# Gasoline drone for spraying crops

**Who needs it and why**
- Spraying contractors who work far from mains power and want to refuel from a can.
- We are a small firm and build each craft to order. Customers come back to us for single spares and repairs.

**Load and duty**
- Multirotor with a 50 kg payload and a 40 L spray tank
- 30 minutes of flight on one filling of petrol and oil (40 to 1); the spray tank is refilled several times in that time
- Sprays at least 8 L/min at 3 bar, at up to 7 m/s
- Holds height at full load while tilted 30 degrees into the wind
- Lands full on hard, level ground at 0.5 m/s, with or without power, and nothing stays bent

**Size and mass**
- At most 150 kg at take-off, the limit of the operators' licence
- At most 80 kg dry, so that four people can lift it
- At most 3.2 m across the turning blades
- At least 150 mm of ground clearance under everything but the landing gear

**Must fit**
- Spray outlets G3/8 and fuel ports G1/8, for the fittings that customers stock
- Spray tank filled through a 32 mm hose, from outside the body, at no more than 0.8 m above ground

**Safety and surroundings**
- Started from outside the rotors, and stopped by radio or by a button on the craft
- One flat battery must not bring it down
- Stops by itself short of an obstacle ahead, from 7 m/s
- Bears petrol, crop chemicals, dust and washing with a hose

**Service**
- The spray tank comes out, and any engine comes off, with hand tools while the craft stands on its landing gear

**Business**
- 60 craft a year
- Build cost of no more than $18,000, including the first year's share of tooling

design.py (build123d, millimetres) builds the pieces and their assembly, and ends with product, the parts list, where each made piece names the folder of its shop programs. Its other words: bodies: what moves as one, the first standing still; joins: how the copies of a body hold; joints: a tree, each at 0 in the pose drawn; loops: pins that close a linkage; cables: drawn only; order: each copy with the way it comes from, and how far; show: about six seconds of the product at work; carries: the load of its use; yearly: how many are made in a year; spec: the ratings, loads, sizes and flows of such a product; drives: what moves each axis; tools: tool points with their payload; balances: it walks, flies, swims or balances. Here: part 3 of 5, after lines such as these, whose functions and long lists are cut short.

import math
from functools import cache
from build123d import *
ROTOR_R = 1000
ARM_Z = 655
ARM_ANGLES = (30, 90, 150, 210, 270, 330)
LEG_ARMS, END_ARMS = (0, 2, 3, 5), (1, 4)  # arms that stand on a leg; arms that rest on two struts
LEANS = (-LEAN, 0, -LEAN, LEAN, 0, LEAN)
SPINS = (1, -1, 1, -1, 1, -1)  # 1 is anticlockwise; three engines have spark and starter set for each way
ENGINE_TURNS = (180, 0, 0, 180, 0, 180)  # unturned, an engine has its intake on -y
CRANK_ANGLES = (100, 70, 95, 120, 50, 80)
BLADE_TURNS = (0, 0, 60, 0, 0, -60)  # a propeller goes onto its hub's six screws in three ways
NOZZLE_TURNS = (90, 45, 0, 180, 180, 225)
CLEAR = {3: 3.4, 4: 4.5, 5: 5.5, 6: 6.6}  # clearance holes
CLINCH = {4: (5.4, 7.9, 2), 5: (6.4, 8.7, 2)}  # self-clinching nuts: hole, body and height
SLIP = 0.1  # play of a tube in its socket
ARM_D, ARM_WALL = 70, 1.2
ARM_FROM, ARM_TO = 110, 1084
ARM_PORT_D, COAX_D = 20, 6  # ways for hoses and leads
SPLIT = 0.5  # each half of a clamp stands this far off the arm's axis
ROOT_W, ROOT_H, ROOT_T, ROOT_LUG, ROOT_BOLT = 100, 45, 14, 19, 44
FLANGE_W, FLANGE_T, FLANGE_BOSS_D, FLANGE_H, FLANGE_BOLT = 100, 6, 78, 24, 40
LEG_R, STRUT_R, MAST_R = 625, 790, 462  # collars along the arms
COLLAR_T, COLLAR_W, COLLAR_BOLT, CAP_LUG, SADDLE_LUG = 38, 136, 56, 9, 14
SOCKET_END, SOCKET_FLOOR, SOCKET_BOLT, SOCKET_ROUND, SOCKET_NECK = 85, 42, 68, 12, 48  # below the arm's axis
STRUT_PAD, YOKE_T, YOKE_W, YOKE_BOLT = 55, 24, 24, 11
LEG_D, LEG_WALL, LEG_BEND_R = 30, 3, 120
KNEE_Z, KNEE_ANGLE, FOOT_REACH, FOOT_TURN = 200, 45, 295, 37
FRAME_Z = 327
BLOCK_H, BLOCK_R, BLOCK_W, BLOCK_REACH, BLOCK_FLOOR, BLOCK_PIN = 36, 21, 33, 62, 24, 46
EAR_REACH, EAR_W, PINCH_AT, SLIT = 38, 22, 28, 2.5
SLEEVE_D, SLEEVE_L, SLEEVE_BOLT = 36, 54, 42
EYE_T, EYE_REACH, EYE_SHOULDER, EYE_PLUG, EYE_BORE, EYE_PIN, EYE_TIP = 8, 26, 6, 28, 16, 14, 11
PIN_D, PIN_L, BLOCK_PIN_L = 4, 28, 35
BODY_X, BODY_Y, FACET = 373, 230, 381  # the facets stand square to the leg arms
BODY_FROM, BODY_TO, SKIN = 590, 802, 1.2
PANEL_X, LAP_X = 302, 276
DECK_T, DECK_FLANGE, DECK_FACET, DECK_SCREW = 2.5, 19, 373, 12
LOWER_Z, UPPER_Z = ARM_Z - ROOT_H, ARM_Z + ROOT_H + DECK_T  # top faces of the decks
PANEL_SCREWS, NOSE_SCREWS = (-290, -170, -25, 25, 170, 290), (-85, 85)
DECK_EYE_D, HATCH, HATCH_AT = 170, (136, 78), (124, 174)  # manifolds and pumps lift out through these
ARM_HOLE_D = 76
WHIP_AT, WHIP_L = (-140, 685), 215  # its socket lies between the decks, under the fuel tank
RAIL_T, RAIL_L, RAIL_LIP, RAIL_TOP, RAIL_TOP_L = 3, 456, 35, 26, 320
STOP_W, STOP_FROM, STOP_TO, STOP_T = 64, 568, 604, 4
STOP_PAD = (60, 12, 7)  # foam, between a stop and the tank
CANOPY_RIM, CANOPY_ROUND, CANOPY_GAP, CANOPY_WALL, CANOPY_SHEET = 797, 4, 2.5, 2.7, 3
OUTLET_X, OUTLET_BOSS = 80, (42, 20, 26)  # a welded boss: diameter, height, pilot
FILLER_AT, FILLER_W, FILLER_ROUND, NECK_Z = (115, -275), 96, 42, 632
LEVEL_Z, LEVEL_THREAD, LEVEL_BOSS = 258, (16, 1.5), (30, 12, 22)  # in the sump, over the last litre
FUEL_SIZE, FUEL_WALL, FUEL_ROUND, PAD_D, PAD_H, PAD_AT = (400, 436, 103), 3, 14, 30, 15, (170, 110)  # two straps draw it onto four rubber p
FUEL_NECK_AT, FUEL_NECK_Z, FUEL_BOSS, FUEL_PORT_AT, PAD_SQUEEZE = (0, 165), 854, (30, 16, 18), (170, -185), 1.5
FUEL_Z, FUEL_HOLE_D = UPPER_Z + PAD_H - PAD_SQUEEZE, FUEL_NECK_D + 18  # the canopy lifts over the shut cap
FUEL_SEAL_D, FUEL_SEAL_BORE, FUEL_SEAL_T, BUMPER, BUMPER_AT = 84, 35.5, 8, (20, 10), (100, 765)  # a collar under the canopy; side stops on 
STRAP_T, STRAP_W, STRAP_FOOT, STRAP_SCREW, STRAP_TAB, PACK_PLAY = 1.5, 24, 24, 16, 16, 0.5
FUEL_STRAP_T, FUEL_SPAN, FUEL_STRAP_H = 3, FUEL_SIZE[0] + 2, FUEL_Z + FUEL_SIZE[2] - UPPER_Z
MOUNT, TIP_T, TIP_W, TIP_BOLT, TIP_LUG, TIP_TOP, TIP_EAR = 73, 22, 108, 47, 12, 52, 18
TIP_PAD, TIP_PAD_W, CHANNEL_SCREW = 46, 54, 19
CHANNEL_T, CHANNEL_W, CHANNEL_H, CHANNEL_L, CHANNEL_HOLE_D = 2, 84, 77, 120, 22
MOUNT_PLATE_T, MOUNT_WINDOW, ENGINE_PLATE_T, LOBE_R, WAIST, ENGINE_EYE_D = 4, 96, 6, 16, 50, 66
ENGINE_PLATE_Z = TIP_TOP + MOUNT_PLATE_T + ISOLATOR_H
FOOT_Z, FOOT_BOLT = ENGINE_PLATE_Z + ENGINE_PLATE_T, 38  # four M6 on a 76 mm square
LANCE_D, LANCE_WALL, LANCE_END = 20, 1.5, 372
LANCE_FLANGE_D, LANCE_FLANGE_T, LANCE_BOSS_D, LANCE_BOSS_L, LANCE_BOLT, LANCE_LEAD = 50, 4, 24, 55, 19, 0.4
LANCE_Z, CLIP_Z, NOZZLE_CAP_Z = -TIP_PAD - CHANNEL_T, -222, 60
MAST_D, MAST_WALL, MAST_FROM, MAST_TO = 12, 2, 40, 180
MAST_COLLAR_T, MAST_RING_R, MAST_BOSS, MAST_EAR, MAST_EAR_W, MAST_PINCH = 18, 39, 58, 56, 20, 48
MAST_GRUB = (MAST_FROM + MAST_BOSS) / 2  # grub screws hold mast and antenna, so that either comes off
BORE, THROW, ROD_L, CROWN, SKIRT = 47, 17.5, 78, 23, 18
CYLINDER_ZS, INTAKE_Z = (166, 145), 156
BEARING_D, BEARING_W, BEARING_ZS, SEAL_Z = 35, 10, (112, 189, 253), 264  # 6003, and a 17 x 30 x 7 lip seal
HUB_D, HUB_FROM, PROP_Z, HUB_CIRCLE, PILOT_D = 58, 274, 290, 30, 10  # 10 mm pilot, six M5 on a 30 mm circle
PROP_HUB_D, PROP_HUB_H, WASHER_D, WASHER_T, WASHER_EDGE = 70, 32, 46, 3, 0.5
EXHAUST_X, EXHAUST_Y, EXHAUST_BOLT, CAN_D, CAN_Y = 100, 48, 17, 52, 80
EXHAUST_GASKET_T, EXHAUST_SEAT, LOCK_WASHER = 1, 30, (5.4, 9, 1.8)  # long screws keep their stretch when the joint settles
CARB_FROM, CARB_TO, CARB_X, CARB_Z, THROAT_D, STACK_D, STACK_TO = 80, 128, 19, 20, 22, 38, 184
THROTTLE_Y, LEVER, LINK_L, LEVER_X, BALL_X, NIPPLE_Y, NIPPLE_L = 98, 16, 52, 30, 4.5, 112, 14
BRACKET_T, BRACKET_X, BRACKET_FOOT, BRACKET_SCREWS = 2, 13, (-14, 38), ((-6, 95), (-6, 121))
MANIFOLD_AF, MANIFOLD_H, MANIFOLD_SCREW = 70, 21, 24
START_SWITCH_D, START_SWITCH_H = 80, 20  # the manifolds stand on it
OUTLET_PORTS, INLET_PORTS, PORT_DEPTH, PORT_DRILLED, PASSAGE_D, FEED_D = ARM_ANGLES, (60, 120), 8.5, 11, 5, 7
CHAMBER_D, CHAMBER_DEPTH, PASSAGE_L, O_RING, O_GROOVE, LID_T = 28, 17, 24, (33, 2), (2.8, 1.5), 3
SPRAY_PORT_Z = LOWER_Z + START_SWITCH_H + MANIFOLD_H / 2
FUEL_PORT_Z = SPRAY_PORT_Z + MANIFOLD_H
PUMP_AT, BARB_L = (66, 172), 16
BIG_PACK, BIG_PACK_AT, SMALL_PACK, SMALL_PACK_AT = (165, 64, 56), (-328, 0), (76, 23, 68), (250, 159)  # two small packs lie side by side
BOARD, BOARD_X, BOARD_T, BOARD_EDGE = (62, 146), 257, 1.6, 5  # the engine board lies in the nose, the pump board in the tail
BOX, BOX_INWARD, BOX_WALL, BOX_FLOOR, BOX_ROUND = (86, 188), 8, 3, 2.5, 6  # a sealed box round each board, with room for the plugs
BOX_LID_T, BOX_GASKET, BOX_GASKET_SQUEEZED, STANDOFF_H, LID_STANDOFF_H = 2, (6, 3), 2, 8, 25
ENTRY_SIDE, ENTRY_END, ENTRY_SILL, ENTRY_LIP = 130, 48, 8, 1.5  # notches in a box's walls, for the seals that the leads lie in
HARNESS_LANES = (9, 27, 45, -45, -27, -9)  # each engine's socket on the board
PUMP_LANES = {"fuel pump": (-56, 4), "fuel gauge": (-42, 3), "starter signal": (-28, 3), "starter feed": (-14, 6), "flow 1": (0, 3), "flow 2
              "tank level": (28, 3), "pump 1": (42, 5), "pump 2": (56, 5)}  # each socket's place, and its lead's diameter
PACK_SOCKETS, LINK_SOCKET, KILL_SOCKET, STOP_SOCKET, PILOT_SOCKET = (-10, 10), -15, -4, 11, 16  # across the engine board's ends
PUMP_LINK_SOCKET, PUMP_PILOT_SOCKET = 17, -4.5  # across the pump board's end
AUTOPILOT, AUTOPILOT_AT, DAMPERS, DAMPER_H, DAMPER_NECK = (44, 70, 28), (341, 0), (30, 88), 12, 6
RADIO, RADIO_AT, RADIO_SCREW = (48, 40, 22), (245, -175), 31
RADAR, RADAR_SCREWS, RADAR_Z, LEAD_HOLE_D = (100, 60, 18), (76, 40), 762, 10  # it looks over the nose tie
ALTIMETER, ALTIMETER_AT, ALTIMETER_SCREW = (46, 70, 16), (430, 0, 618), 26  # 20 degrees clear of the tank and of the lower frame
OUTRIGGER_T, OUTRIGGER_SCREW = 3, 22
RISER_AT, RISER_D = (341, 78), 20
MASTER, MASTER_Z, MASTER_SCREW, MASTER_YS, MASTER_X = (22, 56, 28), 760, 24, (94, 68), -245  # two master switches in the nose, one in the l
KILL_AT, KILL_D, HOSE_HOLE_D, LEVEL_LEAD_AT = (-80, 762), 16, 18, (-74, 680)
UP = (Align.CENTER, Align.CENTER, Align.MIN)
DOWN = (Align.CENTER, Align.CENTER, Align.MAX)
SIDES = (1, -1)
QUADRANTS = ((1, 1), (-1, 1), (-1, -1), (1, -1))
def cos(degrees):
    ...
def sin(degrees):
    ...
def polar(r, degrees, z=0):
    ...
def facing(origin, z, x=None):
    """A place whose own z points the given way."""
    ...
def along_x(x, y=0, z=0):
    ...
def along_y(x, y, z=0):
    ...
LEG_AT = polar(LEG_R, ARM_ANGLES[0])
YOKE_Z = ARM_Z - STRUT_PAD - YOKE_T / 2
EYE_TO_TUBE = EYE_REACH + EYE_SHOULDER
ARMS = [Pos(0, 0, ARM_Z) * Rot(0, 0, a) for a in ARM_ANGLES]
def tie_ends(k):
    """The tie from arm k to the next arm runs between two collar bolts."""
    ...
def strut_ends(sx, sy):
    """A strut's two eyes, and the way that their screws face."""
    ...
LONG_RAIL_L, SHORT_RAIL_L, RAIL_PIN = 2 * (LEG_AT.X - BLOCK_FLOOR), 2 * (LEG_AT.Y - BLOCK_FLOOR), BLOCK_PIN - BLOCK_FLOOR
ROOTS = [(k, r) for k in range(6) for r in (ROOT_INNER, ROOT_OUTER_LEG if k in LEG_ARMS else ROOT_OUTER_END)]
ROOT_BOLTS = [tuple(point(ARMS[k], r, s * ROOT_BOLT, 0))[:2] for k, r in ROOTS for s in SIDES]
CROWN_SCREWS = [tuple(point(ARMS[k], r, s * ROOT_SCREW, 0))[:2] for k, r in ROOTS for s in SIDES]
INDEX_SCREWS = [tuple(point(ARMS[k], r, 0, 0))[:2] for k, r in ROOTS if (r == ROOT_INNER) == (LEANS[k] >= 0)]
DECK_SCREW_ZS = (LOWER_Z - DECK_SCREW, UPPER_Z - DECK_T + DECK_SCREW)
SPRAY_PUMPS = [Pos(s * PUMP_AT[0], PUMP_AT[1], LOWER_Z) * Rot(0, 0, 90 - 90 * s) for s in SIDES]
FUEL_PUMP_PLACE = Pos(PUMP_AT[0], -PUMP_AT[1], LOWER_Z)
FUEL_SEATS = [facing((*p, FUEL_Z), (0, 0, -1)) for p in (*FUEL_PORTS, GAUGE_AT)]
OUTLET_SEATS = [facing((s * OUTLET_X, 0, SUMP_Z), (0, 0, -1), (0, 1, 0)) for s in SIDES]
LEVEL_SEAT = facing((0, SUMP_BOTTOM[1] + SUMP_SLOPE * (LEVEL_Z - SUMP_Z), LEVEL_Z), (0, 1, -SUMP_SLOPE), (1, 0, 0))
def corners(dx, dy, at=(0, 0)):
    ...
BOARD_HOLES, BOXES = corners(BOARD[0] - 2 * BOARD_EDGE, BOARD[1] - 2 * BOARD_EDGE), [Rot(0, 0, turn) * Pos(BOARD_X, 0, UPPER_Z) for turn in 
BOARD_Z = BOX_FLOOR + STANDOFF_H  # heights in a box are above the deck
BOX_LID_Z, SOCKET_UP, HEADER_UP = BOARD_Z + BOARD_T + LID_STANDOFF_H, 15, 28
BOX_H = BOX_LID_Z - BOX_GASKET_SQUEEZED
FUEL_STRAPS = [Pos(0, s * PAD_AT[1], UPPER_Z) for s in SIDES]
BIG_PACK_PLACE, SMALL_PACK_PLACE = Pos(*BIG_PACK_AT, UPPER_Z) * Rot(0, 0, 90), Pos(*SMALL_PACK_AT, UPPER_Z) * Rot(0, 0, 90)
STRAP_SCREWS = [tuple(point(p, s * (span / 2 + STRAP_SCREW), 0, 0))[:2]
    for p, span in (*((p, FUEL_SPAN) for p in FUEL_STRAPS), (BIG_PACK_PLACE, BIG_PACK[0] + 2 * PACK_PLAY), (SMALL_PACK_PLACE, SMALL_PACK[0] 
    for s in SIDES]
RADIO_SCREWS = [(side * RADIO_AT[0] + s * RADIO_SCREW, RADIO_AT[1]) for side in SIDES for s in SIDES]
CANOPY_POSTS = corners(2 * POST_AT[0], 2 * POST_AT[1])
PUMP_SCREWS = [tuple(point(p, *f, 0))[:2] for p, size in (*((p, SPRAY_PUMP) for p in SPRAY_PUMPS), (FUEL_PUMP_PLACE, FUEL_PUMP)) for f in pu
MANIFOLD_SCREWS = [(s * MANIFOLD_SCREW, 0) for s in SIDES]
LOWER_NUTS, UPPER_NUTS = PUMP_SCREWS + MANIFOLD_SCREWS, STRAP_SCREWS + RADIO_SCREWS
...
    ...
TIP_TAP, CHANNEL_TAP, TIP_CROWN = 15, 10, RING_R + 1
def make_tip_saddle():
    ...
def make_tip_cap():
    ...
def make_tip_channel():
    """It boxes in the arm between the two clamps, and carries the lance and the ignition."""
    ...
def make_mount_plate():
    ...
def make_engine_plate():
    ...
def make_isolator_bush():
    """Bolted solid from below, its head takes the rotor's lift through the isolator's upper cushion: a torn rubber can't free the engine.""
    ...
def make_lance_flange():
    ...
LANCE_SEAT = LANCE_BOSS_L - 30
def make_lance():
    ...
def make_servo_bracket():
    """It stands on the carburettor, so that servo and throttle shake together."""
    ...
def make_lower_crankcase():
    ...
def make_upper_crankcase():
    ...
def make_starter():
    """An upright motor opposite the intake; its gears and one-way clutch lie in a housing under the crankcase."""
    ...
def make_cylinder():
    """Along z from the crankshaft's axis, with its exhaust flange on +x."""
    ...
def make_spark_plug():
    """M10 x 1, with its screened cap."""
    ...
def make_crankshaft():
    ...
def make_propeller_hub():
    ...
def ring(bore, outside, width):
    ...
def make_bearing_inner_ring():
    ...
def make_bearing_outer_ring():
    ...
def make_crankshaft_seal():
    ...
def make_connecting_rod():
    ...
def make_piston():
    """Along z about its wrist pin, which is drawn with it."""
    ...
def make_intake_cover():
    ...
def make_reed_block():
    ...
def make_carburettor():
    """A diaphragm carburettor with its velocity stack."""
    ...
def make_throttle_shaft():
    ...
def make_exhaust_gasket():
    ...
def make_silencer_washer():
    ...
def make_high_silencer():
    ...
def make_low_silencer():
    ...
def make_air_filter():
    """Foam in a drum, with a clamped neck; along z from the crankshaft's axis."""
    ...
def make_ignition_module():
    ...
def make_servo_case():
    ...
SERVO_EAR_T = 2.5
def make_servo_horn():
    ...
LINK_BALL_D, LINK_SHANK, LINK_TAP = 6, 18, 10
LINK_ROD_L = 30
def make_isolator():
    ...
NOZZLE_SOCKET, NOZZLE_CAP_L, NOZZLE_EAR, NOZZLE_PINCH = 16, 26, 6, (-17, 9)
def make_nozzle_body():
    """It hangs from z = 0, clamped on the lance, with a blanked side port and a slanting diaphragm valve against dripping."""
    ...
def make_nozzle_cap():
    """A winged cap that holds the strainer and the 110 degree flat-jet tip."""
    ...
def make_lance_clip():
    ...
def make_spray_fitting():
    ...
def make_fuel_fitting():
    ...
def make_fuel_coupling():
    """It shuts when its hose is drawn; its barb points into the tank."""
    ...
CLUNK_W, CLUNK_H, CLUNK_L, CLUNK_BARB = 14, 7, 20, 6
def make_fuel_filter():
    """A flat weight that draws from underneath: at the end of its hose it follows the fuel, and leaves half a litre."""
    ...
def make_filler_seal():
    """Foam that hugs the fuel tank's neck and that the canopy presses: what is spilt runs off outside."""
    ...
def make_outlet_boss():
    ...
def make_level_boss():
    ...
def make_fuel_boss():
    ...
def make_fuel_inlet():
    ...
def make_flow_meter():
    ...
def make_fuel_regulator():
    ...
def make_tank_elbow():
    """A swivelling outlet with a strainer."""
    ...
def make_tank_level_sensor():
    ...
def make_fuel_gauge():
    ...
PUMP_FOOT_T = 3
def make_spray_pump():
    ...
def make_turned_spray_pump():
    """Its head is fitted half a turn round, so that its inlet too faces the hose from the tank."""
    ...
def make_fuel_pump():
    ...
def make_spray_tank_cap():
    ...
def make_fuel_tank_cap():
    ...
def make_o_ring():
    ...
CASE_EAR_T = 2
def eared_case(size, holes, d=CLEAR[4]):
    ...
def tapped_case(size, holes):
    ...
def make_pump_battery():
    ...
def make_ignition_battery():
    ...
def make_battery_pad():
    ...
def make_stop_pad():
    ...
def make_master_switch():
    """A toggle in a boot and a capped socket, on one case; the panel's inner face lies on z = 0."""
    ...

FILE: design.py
def make_starter_switch():
    with BuildPart() as unit:
        Cylinder(START_SWITCH_D / 2, START_SWITCH_H, align=UP)
        chamfer(unit.edges().group_by(Axis.Z)[-1], 2)
        with Locations(*MANIFOLD_SCREWS):
            Hole(CLEAR[4] / 2)
    return unit.part


def make_flight_controller():
    return eared_case(AUTOPILOT, corners(*DAMPERS), DAMPER_NECK)


def make_rtk_receiver():
    return eared_case(RADIO, [(s * RADIO_SCREW, 0) for s in SIDES])


def make_data_link():
    return eared_case(RADIO, [(s * RADIO_SCREW, 0) for s in SIDES])


RADAR_HOLES, ALTIMETER_HOLES = corners(*RADAR_SCREWS), [(0, s * ALTIMETER_SCREW) for s in SIDES]


def make_obstacle_radar():
    return tapped_case(RADAR, RADAR_HOLES)


def make_terrain_radar():
    return tapped_case(ALTIMETER, ALTIMETER_HOLES)


ANTENNA_SOCKET, ANTENNA_GRUB = 15, 8


def make_gnss_antenna():
    with BuildPart() as antenna:
        revolve(half_section((0, 0), (MAST_D / 2 + SLIP / 2, 0), (MAST_D / 2 + SLIP / 2, -ANTENNA_SOCKET), (9, -ANTENNA_SOCKET), (10, -4), (16, 0), (16, 18), (13, 21),
            (12, 60), (10, 62), (0, 62)))
        with Locations(along_y(0, MAST_D, -ANTENNA_GRUB)):
            add(cutter(3, MAST_D), mode=Mode.SUBTRACT)
    return antenna.part


WHIP_OFF, SMA, SMA_L = 14, (6.35, 0.706), 10  # SMA: 1/4-36


def make_whip_antenna():
    """On a bulkhead socket, with an elbow; the panel lies under z = 0."""
    with BuildPart() as whip:
        revolve(half_section((0, -SMA_L), (SMA[0] / 2, -SMA_L), (SMA[0] / 2, 0), (5, 0), (5, WHIP_OFF + 5), (0, WHIP_OFF + 5)))
        with Locations(along_y(0, 0, WHIP_OFF)):
            Cylinder(4.5, 100, align=UP)
            Cone(3.5, 2, WHIP_L, align=UP)
    return whip.part


KILL_DEPTH, KILL_THREAD, PANEL_NUT_T = 34, 12, 3


def make_kill_switch():
    """A latching mushroom button; the panel lies under z = 0."""
    with BuildPart() as switch:
        revolve(half_section((0, -KILL_DEPTH), (7, -KILL_DEPTH), (7, -KILL_THREAD), (KILL_D / 2, -KILL_THREAD), (KILL_D / 2, 0), (11, 0), (11, 6), (6, 6), (6, 11),
            (15, 11), (15, 16), (11, 20), (0, 21)))
    return switch.part


def panel_nut(d, flats):
    with BuildPart() as nut:
        with BuildSketch():
            RegularPolygon(flats / 2, 6, major_radius=False)
            Circle(d / 2, mode=Mode.SUBTRACT)
        extrude(amount=PANEL_NUT_T)
    return nut.part


def make_switch_nut():
    return panel_nut(KILL_D, 19)


def make_antenna_nut():
    return panel_nut(SMA[0], 8)


def make_damper():
    """A hollow silicone ball whose necks snap into the deck and the controller's ear. At 0.6 N/mm, four carry it at 24 Hz: a third of the lowest firing rate."""
    neck, lip, top = DAMPER_NECK / 2, DAMPER_NECK / 2 + 1.5, DAMPER_H + CASE_EAR_T
    with BuildPart() as damper:
        revolve(half_section((0, -DECK_T - 2), (neck, -DECK_T - 2), (lip, -DECK_T), (neck, -DECK_T), (neck, 0), (lip, 0), (lip, DAMPER_H), (neck, DAMPER_H), (neck, top),
                             (lip, top), (neck, top + 2), (0, top + 2)))
        with Locations((0, 0, DAMPER_H / 2)):
            Sphere(DAMPER_H / 2 + 0.5)
            Sphere(DAMPER_H / 2 - 0.5, mode=Mode.SUBTRACT)
        Hole(neck / 2)
    return damper.part


def hex_standoff(height):
    with BuildPart() as standoff:
        with BuildSketch():
            RegularPolygon(5.5 / 2, 6, major_radius=False)
        extrude(amount=height)
        Cylinder(3 / 2, 6, align=DOWN)
        with Locations((0, 0, height)):
            add(cutter(3, 6), mode=Mode.SUBTRACT)
    return standoff.part


def make_standoff():
    return hex_standoff(STANDOFF_H)


def make_lid_standoff():
    return hex_standoff(LID_STANDOFF_H)


def make_box_gasket():
    with BuildPart() as gasket:
        with BuildSketch():
            add(box_plan())
            add(box_plan(BOX_GASKET[0]), mode=Mode.SUBTRACT)
        extrude(amount=-BOX_GASKET[1])
    return gasket.part


def lead_seal(width, leads):
    """A grooved rubber entry that slides into a box's notch; it is slit to each lead's hole: (place, height, diameter)."""
    with BuildPart() as seal:
        with Locations((0, BOX_H)):
            hanging = (Align.CENTER, Align.MAX, Align.CENTER)
            Box(width, BOX_H - ENTRY_SILL, BOX_WALL, align=hanging)
            with Locations(*[(0, 0, s * (BOX_WALL + ENTRY_LIP) / 2) for s in SIDES]):
                Box(width + 2 * ENTRY_LIP, BOX_H - ENTRY_SILL + ENTRY_LIP, ENTRY_LIP, align=hanging)
        for at, up, d in leads:
            with Locations((at, up)):
                Hole(d / 2)
    return seal.part


def make_harness_seal():
    return lead_seal(ENTRY_SIDE, [(lane, SOCKET_UP, 6) for lane in HARNESS_LANES])

def make_engine_supply_seal():
    return lead_seal(ENTRY_END, [(x, SOCKET_UP, 6) for x in PACK_SOCKETS])


def make_engine_signal_seal():
    return lead_seal(ENTRY_END, [*((x, SOCKET_UP, 4) for x in (LINK_SOCKET, KILL_SOCKET, STOP_SOCKET)), (PILOT_SOCKET, HEADER_UP, 6)])


def make_pump_lead_seal():
    return lead_seal(ENTRY_SIDE, [(lane, SOCKET_UP, d) for lane, d in PUMP_LANES.values()])


def make_pump_supply_seal():
    return lead_seal(ENTRY_END, [(0, SOCKET_UP, 6)])


def make_pump_signal_seal():
    return lead_seal(ENTRY_END, [(PUMP_LINK_SOCKET, SOCKET_UP, 4), (PUMP_PILOT_SOCKET, SOCKET_UP, 5)])


# ================================================================ Bought: small standard parts
def grommet(hole, bore, flange, panel=SKIN):
    with BuildPart() as rubber:
        revolve(half_section((bore / 2, 2), (flange / 2 - 1, 2), (flange / 2, 0), (hole / 2, 0), (hole / 2, -panel), (flange / 2, -panel),
                             (flange / 2 - 1, -panel - 2), (bore / 2, -panel - 2)))
    return rubber.part


def make_arm_grommet():
    return grommet(ARM_HOLE_D, ARM_D, ARM_HOLE_D + 6)


def make_hose_grommet():
    return grommet(HOSE_HOLE_D, 14, 21.5)


def make_lead_grommet():
    return grommet(LEAD_HOLE_D, 6, 14)


def make_riser_grommet():
    return grommet(RISER_D, 16, 23, DECK_T)


def make_deck_edging():
    return grommet(DECK_EYE_D, DECK_EYE_D - 4, DECK_EYE_D + 8, DECK_T)


def make_mast_grommet():
    """Through the collar and the arm's wall; the lead's MMCX plug, 3.6 across, passes it."""
    return grommet(COAX_D, 4.5, 7.6, 7)


def make_tube_grommet():
    """As it sits in the arm's wall, about the arm's axis."""
    with BuildPart() as rubber:
        with Locations(along_x(-15)):
            Cylinder(ARM_D / 2 + 1.5, 30, align=UP)
            Cylinder(ARM_D / 2 - ARM_WALL - 1.5, 30, align=UP, mode=Mode.SUBTRACT)
        Cylinder(ARM_PORT_D / 2 + 2.5, ARM_D, align=UP, mode=Mode.INTERSECT)
        with Locations(along_x(ARM_FROM - ROTOR_R) * Rot(0, 0, 90)):
            add(make_leg_arm(), mode=Mode.SUBTRACT)
        Cylinder(ARM_PORT_D / 2 - 2, ARM_D, align=UP, mode=Mode.SUBTRACT)
    return rubber.part


def ribs(r, length, count):
    """A plug's flank from z = 0 down. Its ribs are 0.5 larger all round than the bore, and are drawn as they sit."""
    step = length / count
    return [p for i in range(count) for p in ((r - 0.8, -i * step), (r - 0.8, -i * step - 1), (r, -i * step - 1), (r, -i * step - 2.5))] + [(r - 1, -length)]


def make_hose_bush():
    r, head = LANCE_D / 2 - LANCE_WALL, CHANNEL_T + 2
    with BuildPart() as bush:
        revolve(half_section((5.5, head - 1), (6.5, head), (r + 2, head), (r + 2, 0), *ribs(r, LANCE_SEAT, 4), (5.5, -LANCE_SEAT)))
    return bush.part


def make_foot_plug():
    with BuildPart() as plug:
        revolve(half_section((0, 3), (LEG_D / 2 - 2, 3), (LEG_D / 2 - 0.5, 0), *ribs(LEG_D / 2 - LEG_WALL, 15, 3), (9, -15), (9, 0), (0, 0)))
    return plug.part


def rubber_foot(d, high):
    with BuildPart() as pad:
        Cone(0.42 * d, d / 2, high, align=DOWN)
    return pad.part


def make_tank_pad():
    return rubber_foot(PAD_D, PAD_H)


def make_tank_bumper():
    return rubber_foot(*BUMPER)


def spring_pin(length):
    # As it sits: free, it is slit and 0.5 larger
    return ring(PIN_D - 1.6, PIN_D, length)


CAP_HEADS = {3: (5.5, 2.5), 4: (7, 3), 5: (8.5, 4), 6: (10, 5)}  # head and key
BUTTON_HEADS = {3: (5.7, 1.65, 2), 4: (7.6, 2.2, 2.5), 5: (9.5, 2.75, 3), 6: (10.5, 3.3, 4)}  # head, height and key
HEX_HEADS = {6: (10, 4)}  # flats and height
LOCK_NUTS = {3: (5.5, 2.4, 4), 4: (7, 3.2, 5), 5: (8, 4.7, 6.2), 6: (10, 5.2, 7)}  # flats, hexagon and height


def screw(d, length, head, key):
    tip = min(0.12 * d, 0.6)
    with BuildPart() as part:
        revolve(half_section((0, -length), (d / 2 - tip, -length), (d / 2, tip - length), (d / 2, 0), *head, (0, head[-1][1])))
        with BuildSketch(Plane.XY.offset(head[-1][1])):
            RegularPolygon(key / 2, 6, major_radius=False)
        extrude(amount=-0.55 * head[-1][1], mode=Mode.SUBTRACT)
    return part.part


@cache
def cap_screw(d, length):
    across, key = CAP_HEADS[d]
    return screw(d, length, [(across / 2, 0), (across / 2, 0.9 * d), (0.45 * across, d)], key)


@cache
def button_screw(d, length):
    across, high, key = BUTTON_HEADS[d]
    return screw(d, length, [(across / 2, 0), (across / 2, 0.15 * high), (0.45 * across, 0.4 * high), (0.62 * key, high)], key)


def hex_bolt(d, length):
    (flats, high), tip = HEX_HEADS[d], 0.1 * d
    with BuildPart() as bolt:
        revolve(half_section((0, -length), (d / 2 - tip, -length), (d / 2, tip - length), (d / 2, 0), (0.6 * flats, 0), (0.6 * flats, high - tip),
            (0.48 * flats, high), (0, high)))
        with BuildSketch(Plane.XY.offset(high)):
            RegularPolygon(flats / 2, 6, major_radius=False)
        extrude(amount=-high - length, mode=Mode.INTERSECT)
    return bolt.part


def grub_screw(d, length):
    tip = 0.12 * d
    with BuildPart() as part:
        revolve(half_section((0, -length), (d / 2 - tip, -length), (d / 2, tip - length), (d / 2, 0), (0, 0)))
        with BuildSketch():
            RegularPolygon(d / 4, 6, major_radius=False)
        extrude(amount=-0.4 * d, mode=Mode.SUBTRACT)
    return part.part


@cache
def clinch_nut(d):
    hole, body, high = CLINCH[d]
    with BuildPart() as nut:
        revolve(half_section((d / 2, -0.9), (hole / 2, -0.9), (hole / 2, 0), (body / 2, 0), (body / 2, high), (d / 2, high)))
    return nut.part


@cache
def lock_nut(d):
    flats, hexagon, high = LOCK_NUTS[d]
    with BuildPart() as nut:
        with BuildSketch():
            RegularPolygon(flats / 2, 6, major_radius=False)
        extrude(amount=hexagon)
        with Locations((0, 0, hexagon)):
            Cone(0.47 * flats, 0.4 * flats, high - hexagon, align=UP)
        Hole(d / 2)
    return nut.part


# ================================================================ Where every copy stands
FLIP, HALF_TURN = Rot(180, 0, 0), Rot(0, 0, 180)
TIPS = [arm * Pos(ROTOR_R, 0, 0) * Rot(-lean, 0, 0) for arm, lean in zip(ARMS, LEANS)]
ENGINES = [tip * Rot(0, 0, turn) for tip, turn in zip(TIPS, ENGINE_TURNS)]
ROTORS = [engine * Rot(0, 0, angle) for engine, angle in zip(ENGINES, CRANK_ANGLES)]
PROPELLERS = [rotor * Pos(0, 0, PROP_Z) * Rot(0, 0, turn) for rotor, turn in zip(ROTORS, BLADE_TURNS)]
CARBS = [engine * HALF_TURN * Pos(0, 0, INTAKE_Z) for engine in ENGINES]
BANKS = [[engine * Rot(0, 0, 90 - 90 * s) * Pos(0, 0, z) for s, z in zip(SIDES, CYLINDER_ZS)] for engine in ENGINES]
COLLARS = [arm * Pos(LEG_R if k in LEG_ARMS else STRUT_R, 0, 0) for k, arm in enumerate(ARMS)]
LEGS = [Pos(sx * LEG_AT.X, sy * LEG_AT.Y, 0) * Rot(0, 0, ARM_ANGLES[k] + sx * sy * FOOT_TURN) for k, (sx, sy) in zip(LEG_ARMS, QUADRANTS)]
BLOCKS = [Pos(sx * LEG_AT.X, sy * LEG_AT.Y, FRAME_Z) * turn for (sx, sy), turn in zip(QUADRANTS, (Rot(), Rot(0, 180, 0), HALF_TURN, FLIP))]
YOKES = [COLLARS[k] * Pos(0, 0, YOKE_Z - ARM_Z) for k in END_ARMS]
MASTS = [ARMS[k] * Pos(MAST_R, 0, 0) for k in END_ARMS]
BRACES = [(*tie_ends(k), Vector(0, 0, 1)) for k in range(6)] + [strut_ends(*q) for q in QUADRANTS]  # six ties, four struts
EYES = [facing(a, b - a, x) for p, q, x in BRACES for a, b in ((p, q), (q, p))]
TUBES = [eye * Pos(0, 0, EYE_TO_TUBE) for eye in EYES[::2]]
LONG_TIES, SHORT_TIES = (0, 1, 3, 4), (2, 5)
PANELS = [turn * facing((0, SKIN - BODY_Y, 0), (0, -1, 0), (1, 0, 0)) for turn in (Rot(), HALF_TURN)]  # right, left
FLANGES = [panel * Pos(0, ARM_Z, SKIN) for panel in PANELS]
MANIFOLDS = [Pos(0, 0, SPRAY_PORT_Z), Pos(0, 0, FUEL_PORT_Z) * HALF_TURN]
RADAR_PLACE, ALTIMETER_PLACE = along_x(BODY_X, 0, RADAR_Z), Pos(ALTIMETER_AT) * FLIP
MASTERS = [*(along_x(BODY_X - SKIN, y, MASTER_Z) for y in MASTER_YS), PANELS[1] * Pos(-MASTER_X, MASTER_Z)]
BOX_SIDE, BOX_END = BOARD_X - BOX_INWARD - (BOX[0] - BOX_WALL) / 2, (BOX[1] - BOX_WALL) / 2  # the middles of the walls that the leads pass
FRAME_BOLTS = [(sx * (LEG_AT.X - BLOCK_PIN), sy * LEG_AT.Y) for sy in SIDES for sx in SIDES]
EXHAUST_FACE = EXHAUST_Y + EXHAUST_GASKET_T
NOZZLES = [tip * Pos(0, 0, -LANCE_END) * Rot(0, 0, turn) for tip, turn in zip(TIPS, NOZZLE_TURNS)]
LINK_Y = THROTTLE_Y + LEVER


def each(places, *offsets):
    return [place * offset for place in places for offset in offsets]


def over(points, z, turn=Rot()):
    return [Pos(*p, z) * turn for p in points]


def box_end(box, side):
    """The middle of an end wall's notch in the nose (1) or tail (-1) box."""
    return facing((box * BOARD_X, side * BOX_END, UPPER_Z), (0, -1, 0), (1, 0, 0))


def wrist(k):
    """How far a wrist pin stands from its crankshaft's axis."""
    return THROW * cos(CRANK_ANGLES[k]) + math.sqrt(ROD_L**2 - (THROW * sin(CRANK_ANGLES[k])) ** 2)


def rod_place(k):
    pin = polar(THROW, CRANK_ANGLES[k])
    return facing(pin, (0, 0, 1), Vector(wrist(k), 0) - pin)


def panel_screws(z):
    """Through a panel into a deck's flange; laps and tank stops lie under some."""
    extra = lambda x: SKIN if abs(x) > LAP_X else STOP_T if z < STOP_TO and abs(x) < STOP_W / 2 else 0
    return [panel * Pos(x, z, SKIN + extra(x)) for panel in PANELS for x in PANEL_SCREWS] + [facing((s * BODY_X, y, z), (s, 0, 0)) for s in SIDES for y in NOSE_SCREWS]


def deck_nuts(z, rise, holes):
    """Behind a deck's flanges, and under the deck itself."""
    return [Pos(0, 0, z) * p * Pos(0, 0, -DECK_T) * FLIP for p in flange_screws(rise)] + over(holes, z, FLIP)


PANEL_FIXINGS = [p for z in DECK_SCREW_ZS for p in panel_screws(z)]
ON_STOP = [p.position.Z < STOP_TO and abs(p.position.X) < STOP_W / 2 for p in PANEL_FIXINGS]
FUEL_MOUTHS, SMALL_PACKS = each(FUEL_SEATS, Pos(0, 0, FUEL_BOSS[1])), [SMALL_PACK_PLACE * Pos(0, -s * SMALL_PACK[1] / 2) for s in SIDES]
ARM_PLACE, MOUNTS = facing((ARM_FROM - ROTOR_R, 0, 0), (1, 0, 0), (0, 0, 1)), corners(2 * MOUNT, 2 * MOUNT)
ALL_BANKS = [bank for pair in BANKS for bank in pair]
EXHAUST_SEATS = each(ALL_BANKS, *[along_y(EXHAUST_X, EXHAUST_FACE + EXHAUST_SEAT, s * EXHAUST_BOLT) for s in SIDES])
PLACES = {
    "Lower deck": [Pos(0, 0, LOWER_Z - DECK_T)],
    "Upper deck": [Pos(0, 0, UPPER_Z - DECK_T)],
    "Lower deck nut": deck_nuts(LOWER_Z - DECK_T, -1, LOWER_NUTS),
    "Upper deck nut": deck_nuts(UPPER_Z - DECK_T, 1, UPPER_NUTS),
    "Deck edging": [Pos(0, 0, UPPER_Z)],
    "Riser grommet": [Pos(*RISER_AT, UPPER_Z)],
    "Right panel": PANELS[:1],
    "Left panel": PANELS[1:],
    "Nose shell": [Pos()],
    "Tail shell": [HALF_TURN],
    "Panel screw": [p for p, on_stop in zip(PANEL_FIXINGS, ON_STOP) if not on_stop],
    "Stop screw": [p for p, on_stop in zip(PANEL_FIXINGS, ON_STOP) if on_stop],
    "Arm grommet": [facing(polar(FACET, ARM_ANGLES[k], ARM_Z), polar(1, ARM_ANGLES[k])) for k in LEG_ARMS],
    "Hose grommet": [along_y(x, BODY_Y, z) for x, z in ((PUMP_AT[0], SPRAY_PORT_Z), (-PUMP_AT[0], SPRAY_PORT_Z), LEVEL_LEAD_AT)],
    "Root flange": FLANGES,
    "Flange screw": each(FLANGES, *over(corners(2 * FLANGE_BOLT, 2 * FLANGE_BOLT), FLANGE_T)),
    "Flange nut": each(FLANGES, *over(corners(2 * FLANGE_BOLT, 2 * FLANGE_BOLT), -SKIN, FLIP)),
    "Root saddle": [ARMS[k] * Pos(r, 0, 0) for k, r in ROOTS],
    "Root clamp": [ARMS[k] * Pos(r, 0, 0) for k, r in ROOTS],
    "Root bolt": over(ROOT_BOLTS, ARM_Z + SPLIT + ROOT_LUG),
    "Crown screw": over(CROWN_SCREWS, LOWER_Z - DECK_T, FLIP) + over(CROWN_SCREWS, UPPER_Z),
    "Root index screw": over(INDEX_SCREWS, UPPER_Z),
    "Tank rail": [Pos(), HALF_TURN],
    "Rail screw": over(RAIL_HOLES, LOWER_Z),
    "Rail nut": over(RAIL_HOLES, LOWER_Z - DECK_T - RAIL_T, FLIP),
    "Tank stop": each(PANELS, Pos(0, 0, SKIN)),
    "Stop pad": each(PANELS, Pos(0, STOP_FROM + STOP_PAD[1] / 2, SKIN) * FLIP),
    "Canopy": [Pos()],
    "Canopy post": over(CANOPY_POSTS, UPPER_Z),
    "Canopy screw": over(CANOPY_POSTS, UPPER_Z - DECK_T, FLIP) + over(CANOPY_POSTS, UPPER_Z + POST_L + CANOPY_WALL),
    "Spray tank": [Pos()],
    "Spray tank cap": [Pos(*FILLER_AT, NECK_Z)],
    "Outlet boss": OUTLET_SEATS,
    "Tank elbow": each(OUTLET_SEATS, Pos(0, 0, OUTLET_BOSS[1])),
    "Level boss": [LEVEL_SEAT],
    "Tank level sensor": [LEVEL_SEAT * Pos(0, 0, LEVEL_BOSS[1])],
    "Fuel tank": [Pos()],
    "Fuel tank cap": [Pos(*FUEL_NECK_AT, FUEL_NECK_Z)],
    "Fuel boss": FUEL_SEATS,
    "Fuel coupling": FUEL_MOUTHS[:2],
    "Fuel gauge": FUEL_MOUTHS[2:],
    "Fuel filter": [along_y(FUEL_NECK_AT[0], FUEL_NECK_AT[1] - CLUNK_L / 2, FUEL_Z + FUEL_WALL + SLIP + CLUNK_H / 2)],
    "Filler seal": [Pos(*FUEL_NECK_AT, FUEL_Z + FUEL_SIZE[2])],
    "Tank pad": over(corners(2 * PAD_AT[0], 2 * PAD_AT[1]), UPPER_Z, FLIP),
    "Tank bumper": each(PANELS, *over([(s * BUMPER_AT[0], BUMPER_AT[1]) for s in SIDES], 0)),
    "Fuel tank strap": FUEL_STRAPS,
    "Strap screw": over(STRAP_SCREWS[:4], UPPER_Z + FUEL_STRAP_T) + over(STRAP_SCREWS[4:], UPPER_Z + STRAP_T),
    "Manifold": MANIFOLDS,
    "Manifold lid": [Pos(0, 0, FUEL_PORT_Z + MANIFOLD_H / 2)],
    "Manifold O-ring": each(MANIFOLDS, Pos(0, 0, (MANIFOLD_H - O_GROOVE[1]) / 2)),
    "Starter switch": [Pos(0, 0, LOWER_Z)],
    "Manifold screw": over(MANIFOLD_SCREWS, FUEL_PORT_Z + MANIFOLD_H / 2 + LID_T),
    "Spray fitting": each(MANIFOLDS[:1], *map(port, OUTLET_PORTS)),
    "Flow meter": each(MANIFOLDS[:1], *map(port, INLET_PORTS)),
    "Fuel fitting": each(MANIFOLDS[1:], *map(port, OUTLET_PORTS)),
    "Fuel regulator": [MANIFOLDS[1] * port(INLET_PORTS[0])],
    "Fuel inlet": [MANIFOLDS[1] * port(INLET_PORTS[1])],
    "Spray pump": SPRAY_PUMPS[:1],
    "Turned spray pump": SPRAY_PUMPS[1:],
    "Fuel pump": [FUEL_PUMP_PLACE],
    "Pump screw": over(PUMP_SCREWS, LOWER_Z + PUMP_FOOT_T),
    "Pump battery": [BIG_PACK_PLACE],
    "Pump battery strap": [BIG_PACK_PLACE],
    "Ignition battery": SMALL_PACKS,
    "Ignition battery strap": [SMALL_PACK_PLACE],
    "Battery pad": [BIG_PACK_PLACE * Pos(0, 0, BIG_PACK[2]), *each(SMALL_PACKS, Pos(0, 0, SMALL_PACK[2]))],
    "Master switch": MASTERS,
    "Switch screw": each(MASTERS, *over([(0, s * MASTER_SCREW) for s in SIDES], SKIN)),
    "Board box": BOXES,
    "Standoff": each(BOXES, *over(BOARD_HOLES, BOX_FLOOR)),
    "Engine board": [Pos(BOARD_X, 0, UPPER_Z + BOARD_Z)],
    "Pump board": [Pos(-BOARD_X, 0, UPPER_Z + BOARD_Z)],
    "Lid standoff": each(BOXES, *over(BOARD_HOLES, BOARD_Z + BOARD_T)),
    "Harness seal": [along_x(BOX_SIDE, 0, UPPER_Z)],
    "Engine supply seal": [box_end(1, 1)],
    "Engine signal seal": [box_end(1, -1)],
    "Pump lead seal": [along_x(-BOX_SIDE, 0, UPPER_Z)],
    "Pump supply seal": [box_end(-1, 1)],
    "Pump signal seal": [box_end(-1, -1)],
    "Box lid": each(BOXES, Pos(0, 0, BOX_LID_Z)),
    "Box gasket": each(BOXES, Pos(0, 0, BOX_LID_Z)),
    "Board screw": each(BOXES, *over(BOARD_HOLES, BOX_LID_Z + BOX_LID_T)),
    "Flight controller": [Pos(*AUTOPILOT_AT, UPPER_Z + DAMPER_H)],
    "Damper": over(corners(*DAMPERS, AUTOPILOT_AT), UPPER_Z),
    "RTK receiver": [Pos(*RADIO_AT, UPPER_Z)],
    "Data link": [Pos(-RADIO_AT[0], RADIO_AT[1], UPPER_Z)],
    "Radio screw": over(RADIO_SCREWS, UPPER_Z + CASE_EAR_T),
    "Obstacle radar": [RADAR_PLACE],
    "Terrain radar": [ALTIMETER_PLACE],
    "Radar screw": each([RADAR_PLACE], *over(RADAR_HOLES, -SKIN, FLIP)) + over(ALTIMETER_SCREWS, ALTIMETER_AT[2] + OUTRIGGER_T),
    "Radar bracket": [Pos()],
    "Radar bracket screw": [along_x(BODY_X + OUTRIGGER_T, *p) for p in OUTRIGGER_SCREWS],
    "Lead grommet": [along_x(BODY_X, 0, ARM_Z)],
    "Kill switch": [along_x(BODY_X, *KILL_AT)],
    "Switch nut": [along_x(BODY_X - SKIN, *KILL_AT) * FLIP],
    "Whip antenna": [PANELS[0] * Pos(*WHIP_AT, SKIN)],
    "Antenna nut": [PANELS[0] * Pos(*WHIP_AT, 0) * FLIP],
    "Leg arm": [TIPS[k] * ARM_PLACE for k in LEG_ARMS],
    "End arm": [TIPS[k] * ARM_PLACE for k in END_ARMS],
    "Arm cap": each(TIPS, along_x(ARM_TO - ROTOR_R)),
    "Tube grommet": each(TIPS, Rot(), FLIP),
    "Mast collar": MASTS,
    "Mast screw": each(MASTS, along_y(0, MAST_EAR_W / 2, -MAST_PINCH)),
    "Mast grommet": each(MASTS, Pos(0, 0, MAST_FROM)),
    "Mast": each(MASTS, Pos(0, 0, MAST_FROM)),
    "Mast grub screw": each(MASTS, along_y(0, MAST_EAR_W / 2, MAST_GRUB)),
    "GNSS antenna": each(MASTS, Pos(0, 0, MAST_TO)),
    "Antenna grub screw": each(MASTS, along_y(0, MAST_D / 2 + 3, MAST_TO - ANTENNA_GRUB)),
    "Collar cap": COLLARS,
    "Leg saddle": [COLLARS[k] for k in LEG_ARMS],
    "Strut saddle": [COLLARS[k] for k in END_ARMS],
    "Collar bolt": each(COLLARS, *over([(0, s * COLLAR_BOLT) for s in SIDES], -SPLIT - SADDLE_LUG, FLIP)),
    "Tie nut": [eye * along_x(EYE_T / 2) for eye in EYES[:12]],
    "Strut yoke": YOKES,
    "Yoke screw": each(YOKES, *over([(s * YOKE_BOLT, 0) for s in SIDES], -YOKE_T / 2, FLIP)),
    "Long tie": [TUBES[k] for k in LONG_TIES],
    "Short tie": [TUBES[k] for k in SHORT_TIES],
    "Strut": TUBES[6:],
    "Tube eye": EYES,
    "Eye pin": each(EYES, along_x(-PIN_L / 2, 0, EYE_TO_TUBE + EYE_PIN)),
    "Strut screw": [eye * along_x(EYE_T / 2) for eye in EYES[12:]],
    "Corner block": BLOCKS,
    "Block pin": each(BLOCKS, Pos(*BLOCK_PIN_AT, -BLOCK_PIN_L / 2)),
    "Frame bolt": over(FRAME_BOLTS, FRAME_Z + BLOCK_H / 2),
    "Frame nut": over(FRAME_BOLTS, FRAME_Z - BLOCK_H / 2, FLIP),
    "Pinch screw": each(BLOCKS, along_y(PINCH_AT, EAR_W / 2)),
    "Long frame tube": [facing((-LONG_RAIL_L / 2, s * LEG_AT.Y, FRAME_Z), (1, 0, 0), (0, 0, 1)) for s in SIDES],
    "Short frame tube": [facing((s * LEG_AT.X, -SHORT_RAIL_L / 2, FRAME_Z), (0, 1, 0), (0, 0, 1)) for s in SIDES],
    "Leg": LEGS,
    "Foot plug": each(LEGS, along_x(FOOT_REACH, 0, LEG_D / 2)),
    "Leg sleeve": each(LEGS, facing((0, 0, SLEEVE_TOP), (0, 0, -1), (0, 1, 0))),
    "Leg bolt": each(LEGS, along_y(0, SLEEVE_D / 2, SLEEVE_TOP - SLEEVE_BOLT)) + [COLLARS[k] * along_x(COLLAR_T / 2, 0, -SOCKET_BOLT) for k in LEG_ARMS],
    "Leg nut": each(LEGS, along_y(0, -SLEEVE_D / 2, SLEEVE_TOP - SLEEVE_BOLT) * FLIP) + [COLLARS[k] * along_x(-COLLAR_T / 2, 0, -SOCKET_BOLT) * FLIP for k in LEG_ARMS],
    "Tip saddle": each(TIPS, Pos(MOUNT, 0) * HALF_TURN, Pos(-MOUNT, 0)),
    "Tip cap": each(TIPS, *over([(s * MOUNT, 0) for s in SIDES], 0)),
    "Tip screw": each(TIPS, *over([(sx * MOUNT, sy * TIP_BOLT) for sx in SIDES for sy in SIDES], -SPLIT - TIP_LUG, FLIP)),
    "Tip index screw": each(TIPS, Pos(-MOUNT, 0, TIP_CROWN)),
    "Tip channel": each(ENGINES, Pos(0, 0, LANCE_Z)),
    "Lance nut": each(TIPS, *over(LANCE_SCREWS, LANCE_Z + CHANNEL_T)),
    "Ignition nut": each(each(ENGINES, IGNITION_SEAT), *over(IGNITION_SCREWS, -CHANNEL_T, FLIP)),
    "Hose bush": each(TIPS, Pos(0, 0, LANCE_Z)),
    "Channel screw": each(TIPS, *over(corners(2 * MOUNT, 2 * CHANNEL_SCREW), LANCE_Z, FLIP)),
    "Lance flange": each(TIPS, Pos(0, 0, LANCE_Z) * FLIP),
    "Lance screw": each(TIPS, *over(LANCE_SCREWS, LANCE_Z - LANCE_FLANGE_T, FLIP)),
    "Lance": each(TIPS, Pos(0, 0, -LANCE_END)),
    "Lance clip": each(TIPS, Pos(0, 0, CLIP_Z) * Rot(0, 0, 135)),
    "Nozzle body": NOZZLES,
    "Nozzle screw": each(NOZZLES, along_x(NOZZLE_EAR, *NOZZLE_PINCH)),
    "Nozzle cap": each(NOZZLES, Pos(0, 0, -NOZZLE_CAP_Z)),
    "Mount plate": each(TIPS, Pos(0, 0, TIP_TOP)),
    "Isolator": each(TIPS, *over(MOUNTS, TIP_TOP + MOUNT_PLATE_T)),
    "Isolator bush": each(TIPS, *over(MOUNTS, TIP_TOP + MOUNT_PLATE_T)),
    "Isolator bolt": each(TIPS, *over(MOUNTS, TIP_TOP - TIP_EAR, FLIP)),
    "Engine plate": each(ENGINES, Pos(0, 0, ENGINE_PLATE_Z)),
    "Engine bolt": each(ENGINES, *over(corners(2 * FOOT_BOLT, 2 * FOOT_BOLT), ENGINE_PLATE_Z, FLIP)),
    "Ignition module": each(ENGINES, IGNITION_SEAT),
    "Ignition screw": each(each(ENGINES, IGNITION_SEAT), *over(IGNITION_SCREWS, CASE_EAR_T)),
    "Lower crankcase": ENGINES,
    "Upper crankcase": ENGINES,
    "Starter": ENGINES,
    "Cylinder": each(ALL_BANKS, along_x(0)),
    "Spark plug": each(ALL_BANKS, along_x(0)),
    "Bearing outer ring": each(ENGINES, *[Pos(0, 0, z) for z in BEARING_ZS]),
    "Bearing inner ring": each(ROTORS, *[Pos(0, 0, z) for z in BEARING_ZS]),
    "Crankshaft seal": each(ENGINES, Pos(0, 0, SEAL_Z)),
    "Crankshaft": ROTORS,
    "Propeller hub": ROTORS,
    "Connecting rod": [bank * rod_place(k) for k in range(6) for bank in BANKS[k]],
    "Piston": [bank * along_x(wrist(k)) for k in range(6) for bank in BANKS[k]],
    "Reed block": CARBS,
    "Intake cover": each(CARBS, HALF_TURN),
    "Carburettor": CARBS,
    "Throttle shaft": each(CARBS, along_x(LEVER_X, THROTTLE_Y)),
    "Air filter": each(CARBS, along_y(0, 0)),
    "Exhaust gasket": each(ALL_BANKS, along_y(EXHAUST_X, EXHAUST_Y)),
    "High silencer": [pair[0] * Pos(EXHAUST_X, EXHAUST_FACE, 0) for pair in BANKS],
    "Low silencer": [pair[1] * Pos(EXHAUST_X, EXHAUST_FACE, 0) for pair in BANKS],
    "Silencer washer": EXHAUST_SEATS,
    "Silencer screw": each(EXHAUST_SEATS, Pos(0, 0, LOCK_WASHER[2])),
    "Servo bracket": CARBS,
    "Bracket screw": each(CARBS, *over(BRACKET_SCREWS, CARB_Z + BRACKET_T)),
    "Servo case": each(CARBS, along_x(BRACKET_X, THROTTLE_Y, LINK_L)),

    "Servo horn": each(CARBS, along_x(LEVER_X, THROTTLE_Y, LINK_L)),
    "Servo screw": each(CARBS, *[along_x(BRACKET_X + SERVO_EAR_T, *p) for p in SERVO_SCREWS]),
    "Servo nut": each(CARBS, *[along_x(BRACKET_X - BRACKET_T, *p) * FLIP for p in SERVO_SCREWS]),
    "Link ball": each(CARBS, along_x(LEVER_X, LINK_Y, LINK_L), along_x(LEVER_X, LINK_Y)),
    "Link screw": each(CARBS, along_x(LEVER_X + BALL_X + 2.5, LINK_Y, LINK_L), along_x(LEVER_X + BALL_X + 2.5, LINK_Y)),
    "Link socket": each(CARBS, *[facing((LEVER_X + BALL_X, LINK_Y, z), (1, 0, 0), (0, 0, s)) for z, s in ((LINK_L, -1), (0, 1))]),
    "Throttle rod": each(CARBS, Pos(LEVER_X + BALL_X, LINK_Y, (LINK_L + LINK_ROD_L) / 2)),
    "Link nut": each(CARBS, *[facing((LEVER_X + BALL_X, LINK_Y, z), (0, 0, s), (0, 1, 0)) for z, s in ((LINK_L - LINK_SHANK, -1), (LINK_SHANK, 1))]),
    "Anticlockwise propeller": [place for place, spin in zip(PROPELLERS, SPINS) if spin > 0],
    "Clockwise propeller": [place for place, spin in zip(PROPELLERS, SPINS) if spin < 0],
    "Propeller washer": each(ROTORS, Pos(0, 0, PROP_Z + PROP_HUB_H)),
    "Propeller screw": each(ROTORS, *[Pos(polar(HUB_CIRCLE / 2, a, PROP_Z + PROP_HUB_H + WASHER_T)) for a in range(0, 360, 60)]),
}


def copies(piece, name):
    return [place * piece for place in PLACES[name]]


if __name__ == "__main__":
    assembly = Compound(children=[
        *copies(make_lower_deck(), "Lower deck"),  # Lower deck
        *copies(make_upper_deck(), "Upper deck"),  # Upper deck
        *copies(clinch_nut(4), "Lower deck nut"),  # Lower deck nut
        *copies(clinch_nut(4), "Upper deck nut"),  # Upper deck nut
        *copies(make_deck_edging(), "Deck edging"),  # Deck edging
        *copies(make_riser_grommet(), "Riser grommet"),  # Riser grommet
        *copies(make_right_panel(), "Right panel"),  # Right panel
        *copies(make_left_panel(), "Left panel"),  # Left panel
        *copies(make_nose_shell(), "Nose shell"),  # Nose shell
        *copies(make_tail_shell(), "Tail shell"),  # Tail shell
        *copies(button_screw(4, 8), "Panel screw"),  # Panel screw
        *copies(button_screw(4, 12), "Stop screw"),  # Stop screw
        *copies(make_arm_grommet(), "Arm grommet"),  # Arm grommet
        *copies(make_hose_grommet(), "Hose grommet"),  # Hose grommet
        *copies(make_root_flange(), "Root flange"),  # Root flange
        *copies(cap_screw(5, 16), "Flange screw"),  # Flange screw
        *copies(lock_nut(5), "Flange nut"),  # Flange nut
        *copies(make_root_saddle(), "Root saddle"),  # Root saddle
        *copies(make_root_clamp(), "Root clamp"),  # Root clamp
        *copies(cap_screw(5, 30), "Root bolt"),  # Root bolt
        *copies(button_screw(5, 10), "Crown screw"),  # Crown screw
        *copies(button_screw(5, 16), "Root index screw"),  # Root index screw
        *copies(make_tank_rail(), "Tank rail"),  # Tank rail
        *copies(button_screw(5, 8), "Rail screw"),  # Rail screw
        *copies(clinch_nut(5), "Rail nut"),  # Rail nut
        *copies(make_tank_stop(), "Tank stop"),  # Tank stop
        *copies(make_stop_pad(), "Stop pad"),  # Stop pad
        *copies(make_canopy(), "Canopy"),  # Canopy
        *copies(make_canopy_post(), "Canopy post"),  # Canopy post
        *copies(button_screw(5, 12), "Canopy screw"),  # Canopy screw
        *copies(make_spray_tank(), "Spray tank"),  # Spray tank
        *copies(make_spray_tank_cap(), "Spray tank cap"),  # Spray tank cap
        *copies(make_outlet_boss(), "Outlet boss"),  # Outlet boss
        *copies(make_tank_elbow(), "Tank elbow"),  # Tank elbow
        *copies(make_level_boss(), "Level boss"),  # Level boss
        *copies(make_tank_level_sensor(), "Tank level sensor"),  # Tank level sensor
        *copies(make_fuel_tank(), "Fuel tank"),  # Fuel tank
        *copies(make_fuel_tank_cap(), "Fuel tank cap"),  # Fuel tank cap
        *copies(make_fuel_boss(), "Fuel boss"),  # Fuel boss
        *copies(make_fuel_coupling(), "Fuel coupling"),  # Fuel coupling
        *copies(make_fuel_gauge(), "Fuel gauge"),  # Fuel gauge
        *copies(make_fuel_filter(), "Fuel filter"),  # Fuel filter
        *copies(make_filler_seal(), "Filler seal"),  # Filler seal
        *copies(make_tank_pad(), "Tank pad"),  # Tank pad
        *copies(make_tank_bumper(), "Tank bumper"),  # Tank bumper
        *copies(make_fuel_tank_strap(), "Fuel tank strap"),  # Fuel tank strap
        *copies(button_screw(4, 8), "Strap screw"),  # Strap screw
        *copies(make_manifold(), "Manifold"),  # Manifold
        *copies(make_manifold_lid(), "Manifold lid"),  # Manifold lid
        *copies(make_o_ring(), "Manifold O-ring"),  # Manifold O-ring
        *copies(make_starter_switch(), "Starter switch"),  # Starter switch
        *copies(cap_screw(4, 70), "Manifold screw"),  # Manifold screw
        *copies(make_spray_fitting(), "Spray fitting"),  # Spray fitting
        *copies(make_flow_meter(), "Flow meter"),  # Flow meter
        *copies(make_fuel_fitting(), "Fuel fitting"),  # Fuel fitting
        *copies(make_fuel_regulator(), "Fuel regulator"),  # Fuel regulator
        *copies(make_fuel_inlet(), "Fuel inlet"),  # Fuel inlet
        *copies(make_spray_pump(), "Spray pump"),  # Spray pump
        *copies(make_turned_spray_pump(), "Turned spray pump"),  # Turned spray pump
        *copies(make_fuel_pump(), "Fuel pump"),  # Fuel pump
        *copies(button_screw(4, 8), "Pump screw"),  # Pump screw
        *copies(make_pump_battery(), "Pump battery"),  # Pump battery
        *copies(make_pump_battery_strap(), "Pump battery strap"),  # Pump battery strap
        *copies(make_ignition_battery(), "Ignition battery"),  # Ignition battery
        *copies(make_ignition_battery_strap(), "Ignition battery strap"),  # Ignition battery strap
        *copies(make_battery_pad(), "Battery pad"),  # Battery pad
        *copies(make_master_switch(), "Master switch"),  # Master switch
        *copies(button_screw(3, 6), "Switch screw"),  # Switch screw
        *copies(make_board_box(), "Board box"),  # Board box
        *copies(make_engine_board(), "Engine board"),  # Engine board
        *copies(make_pump_board(), "Pump board"),  # Pump board
        *copies(make_standoff(), "Standoff"),  # Standoff
        *copies(make_lid_standoff(), "Lid standoff"),  # Lid standoff
        *copies(make_harness_seal(), "Harness seal"),  # Harness seal
        *copies(make_engine_supply_seal(), "Engine supply seal"),  # Engine supply seal
        *copies(make_engine_signal_seal(), "Engine signal seal"),  # Engine signal seal
        *copies(make_pump_lead_seal(), "Pump lead seal"),  # Pump lead seal
        *copies(make_pump_supply_seal(), "Pump supply seal"),  # Pump supply seal
        *copies(make_pump_signal_seal(), "Pump signal seal"),  # Pump signal seal
        *copies(make_box_lid(), "Box lid"),  # Box lid
        *copies(make_box_gasket(), "Box gasket"),  # Box gasket
        *copies(button_screw(3, 6), "Board screw"),  # Board screw
        *copies(make_flight_controller(), "Flight controller"),  # Flight controller
        *copies(make_damper(), "Damper"),  # Damper
        *copies(make_rtk_receiver(), "RTK receiver"),  # RTK receiver
        *copies(make_data_link(), "Data link"),  # Data link
        *copies(button_screw(4, 8), "Radio screw"),  # Radio screw
        *copies(make_obstacle_radar(), "Obstacle radar"),  # Obstacle radar
        *copies(make_terrain_radar(), "Terrain radar"),  # Terrain radar
        *copies(button_screw(4, 8), "Radar screw"),  # Radar screw
        *copies(make_radar_bracket(), "Radar bracket"),  # Radar bracket
        *copies(button_screw(4, 12), "Radar bracket screw"),  # Radar bracket screw
        *copies(make_lead_grommet(), "Lead grommet"),  # Lead grommet
        *copies(make_kill_switch(), "Kill switch"),  # Kill switch
        *copies(make_switch_nut(), "Switch nut"),  # Switch nut
        *copies(make_whip_antenna(), "Whip antenna"),  # Whip antenna
        *copies(make_antenna_nut(), "Antenna nut"),  # Antenna nut
        *copies(make_leg_arm(), "Leg arm"),  # Leg arm
        *copies(make_end_arm(), "End arm"),  # End arm
        *copies(make_arm_cap(), "Arm cap"),  # Arm cap
        *copies(make_tube_grommet(), "Tube grommet"),  # Tube grommet
        *copies(make_mast_collar(), "Mast collar"),  # Mast collar
        *copies(cap_screw(4, 20), "Mast screw"),  # Mast screw
        *copies(make_mast_grommet(), "Mast grommet"),  # Mast grommet
        *copies(make_mast(), "Mast"),  # Mast
        *copies(grub_screw(4, 4), "Mast grub screw"),  # Mast grub screw
        *copies(make_gnss_antenna(), "GNSS antenna"),  # GNSS antenna
        *copies(grub_screw(3, 3), "Antenna grub screw"),  # Antenna grub screw
        *copies(make_collar_cap(), "Collar cap"),  # Collar cap
        *copies(make_leg_saddle(), "Leg saddle"),  # Leg saddle
        *copies(make_strut_saddle(), "Strut saddle"),  # Strut saddle
        *copies(hex_bolt(6, 40), "Collar bolt"),  # Collar bolt
        *copies(lock_nut(6), "Tie nut"),  # Tie nut
        *copies(make_strut_yoke(), "Strut yoke"),  # Strut yoke
        *copies(cap_screw(6, 35), "Yoke screw"),  # Yoke screw
        *copies(make_long_tie(), "Long tie"),  # Long tie
        *copies(make_short_tie(), "Short tie"),  # Short tie
        *copies(make_strut(), "Strut"),  # Strut
        *copies(make_tube_eye(), "Tube eye"),  # Tube eye
        *copies(spring_pin(PIN_L), "Eye pin"),  # Eye pin
        *copies(cap_screw(6, 20), "Strut screw"),  # Strut screw
        *copies(make_corner_block(), "Corner block"),  # Corner block
        *copies(spring_pin(BLOCK_PIN_L), "Block pin"),  # Block pin
        *copies(cap_screw(5, 45), "Frame bolt"),  # Frame bolt
        *copies(lock_nut(5), "Frame nut"),  # Frame nut
        *copies(cap_screw(6, 20), "Pinch screw"),  # Pinch screw
        *copies(make_long_frame_tube(), "Long frame tube"),  # Long frame tube
        *copies(make_short_frame_tube(), "Short frame tube"),  # Short frame tube
        *copies(make_leg(), "Leg"),  # Leg
        *copies(make_foot_plug(), "Foot plug"),  # Foot plug
        *copies(make_leg_sleeve(), "Leg sleeve"),  # Leg sleeve
        *copies(cap_screw(5, 45), "Leg bolt"),  # Leg bolt
        *copies(lock_nut(5), "Leg nut"),  # Leg nut
        *copies(make_tip_saddle(), "Tip saddle"),  # Tip saddle
        *copies(make_tip_cap(), "Tip cap"),  # Tip cap
        *copies(cap_screw(5, 25), "Tip screw"),  # Tip screw
        *copies(button_screw(5, 10), "Tip index screw"),  # Tip index screw
        *copies(make_tip_channel(), "Tip channel"),  # Tip channel
        *copies(clinch_nut(4), "Lance nut"),  # Lance nut
        *copies(clinch_nut(4), "Ignition nut"),  # Ignition nut
        *copies(make_hose_bush(), "Hose bush"),  # Hose bush
        *copies(button_screw(4, 10), "Channel screw"),  # Channel screw
        *copies(make_lance_flange(), "Lance flange"),  # Lance flange
        *copies(button_screw(4, 10), "Lance screw"),  # Lance screw
        *copies(make_lance(), "Lance"),  # Lance
        *copies(make_lance_clip(), "Lance clip"),  # Lance clip
        *copies(make_nozzle_body(), "Nozzle body"),  # Nozzle body
        *copies(button_screw(4, 12), "Nozzle screw"),  # Nozzle screw
        *copies(make_nozzle_cap(), "Nozzle cap"),  # Nozzle cap
        *copies(make_mount_plate(), "Mount plate"),  # Mount plate
        *copies(make_isolator(), "Isolator"),  # Isolator
        *copies(make_isolator_bush(), "Isolator bush"),  # Isolator bush
        *copies(cap_screw(6, 40), "Isolator bolt"),  # Isolator bolt
        *copies(make_engine_plate(), "Engine plate"),  # Engine plate
        *copies(cap_screw(6, 20), "Engine bolt"),  # Engine bolt
        *copies(make_ignition_module(), "Ignition module"),  # Ignition module
        *copies(button_screw(4, 8), "Ignition screw"),  # Ignition screw
        *copies(make_lower_crankcase(), "Lower crankcase"),  # Lower crankcase
        *copies(make_upper_crankcase(), "Upper crankcase"),  # Upper crankcase
        *copies(make_starter(), "Starter"),  # Starter
        *copies(make_cylinder(), "Cylinder"),  # Cylinder
        *copies(make_spark_plug(), "Spark plug"),  # Spark plug
        *copies(make_bearing_outer_ring(), "Bearing outer ring"),  # Bearing outer ring
        *copies(make_bearing_inner_ring(), "Bearing inner ring"),  # Bearing inner ring
        *copies(make_crankshaft_seal(), "Crankshaft seal"),  # Crankshaft seal
        *copies(make_crankshaft(), "Crankshaft"),  # Crankshaft
        *copies(make_propeller_hub(), "Propeller hub"),  # Propeller hub
        *copies(make_connecting_rod(), "Connecting rod"),  # Connecting rod
        *copies(make_piston(), "Piston"),  # Piston
        *copies(make_reed_block(), "Reed block"),  # Reed block
        *copies(make_intake_cover(), "Intake cover"),  # Intake cover
        *copies(make_carburettor(), "Carburettor"),  # Carburettor
        *copies(make_throttle_shaft(), "Throttle shaft"),  # Throttle shaft
        *copies(make_air_filter(), "Air filter"),  # Air filter
        *copies(make_exhaust_gasket(), "Exhaust gasket"),  # Exhaust gasket
        *copies(make_high_silencer(), "High silencer"),  # High silencer
        *copies(make_low_silencer(), "Low silencer"),  # Low silencer
        *copies(make_silencer_washer(), "Silencer washer"),  # Silencer washer
        *copies(cap_screw(5, 45), "Silencer screw"),  # Silencer screw
        *copies(make_servo_bracket(), "Servo bracket"),  # Servo bracket
        *copies(cap_screw(3, 8), "Bracket screw"),  # Bracket screw
        *copies(make_servo_case(), "Servo case"),  # Servo case
        *copies(make_servo_horn(), "Servo horn"),  # Servo horn
        *copies(button_screw(3, 10), "Servo screw"),  # Servo screw
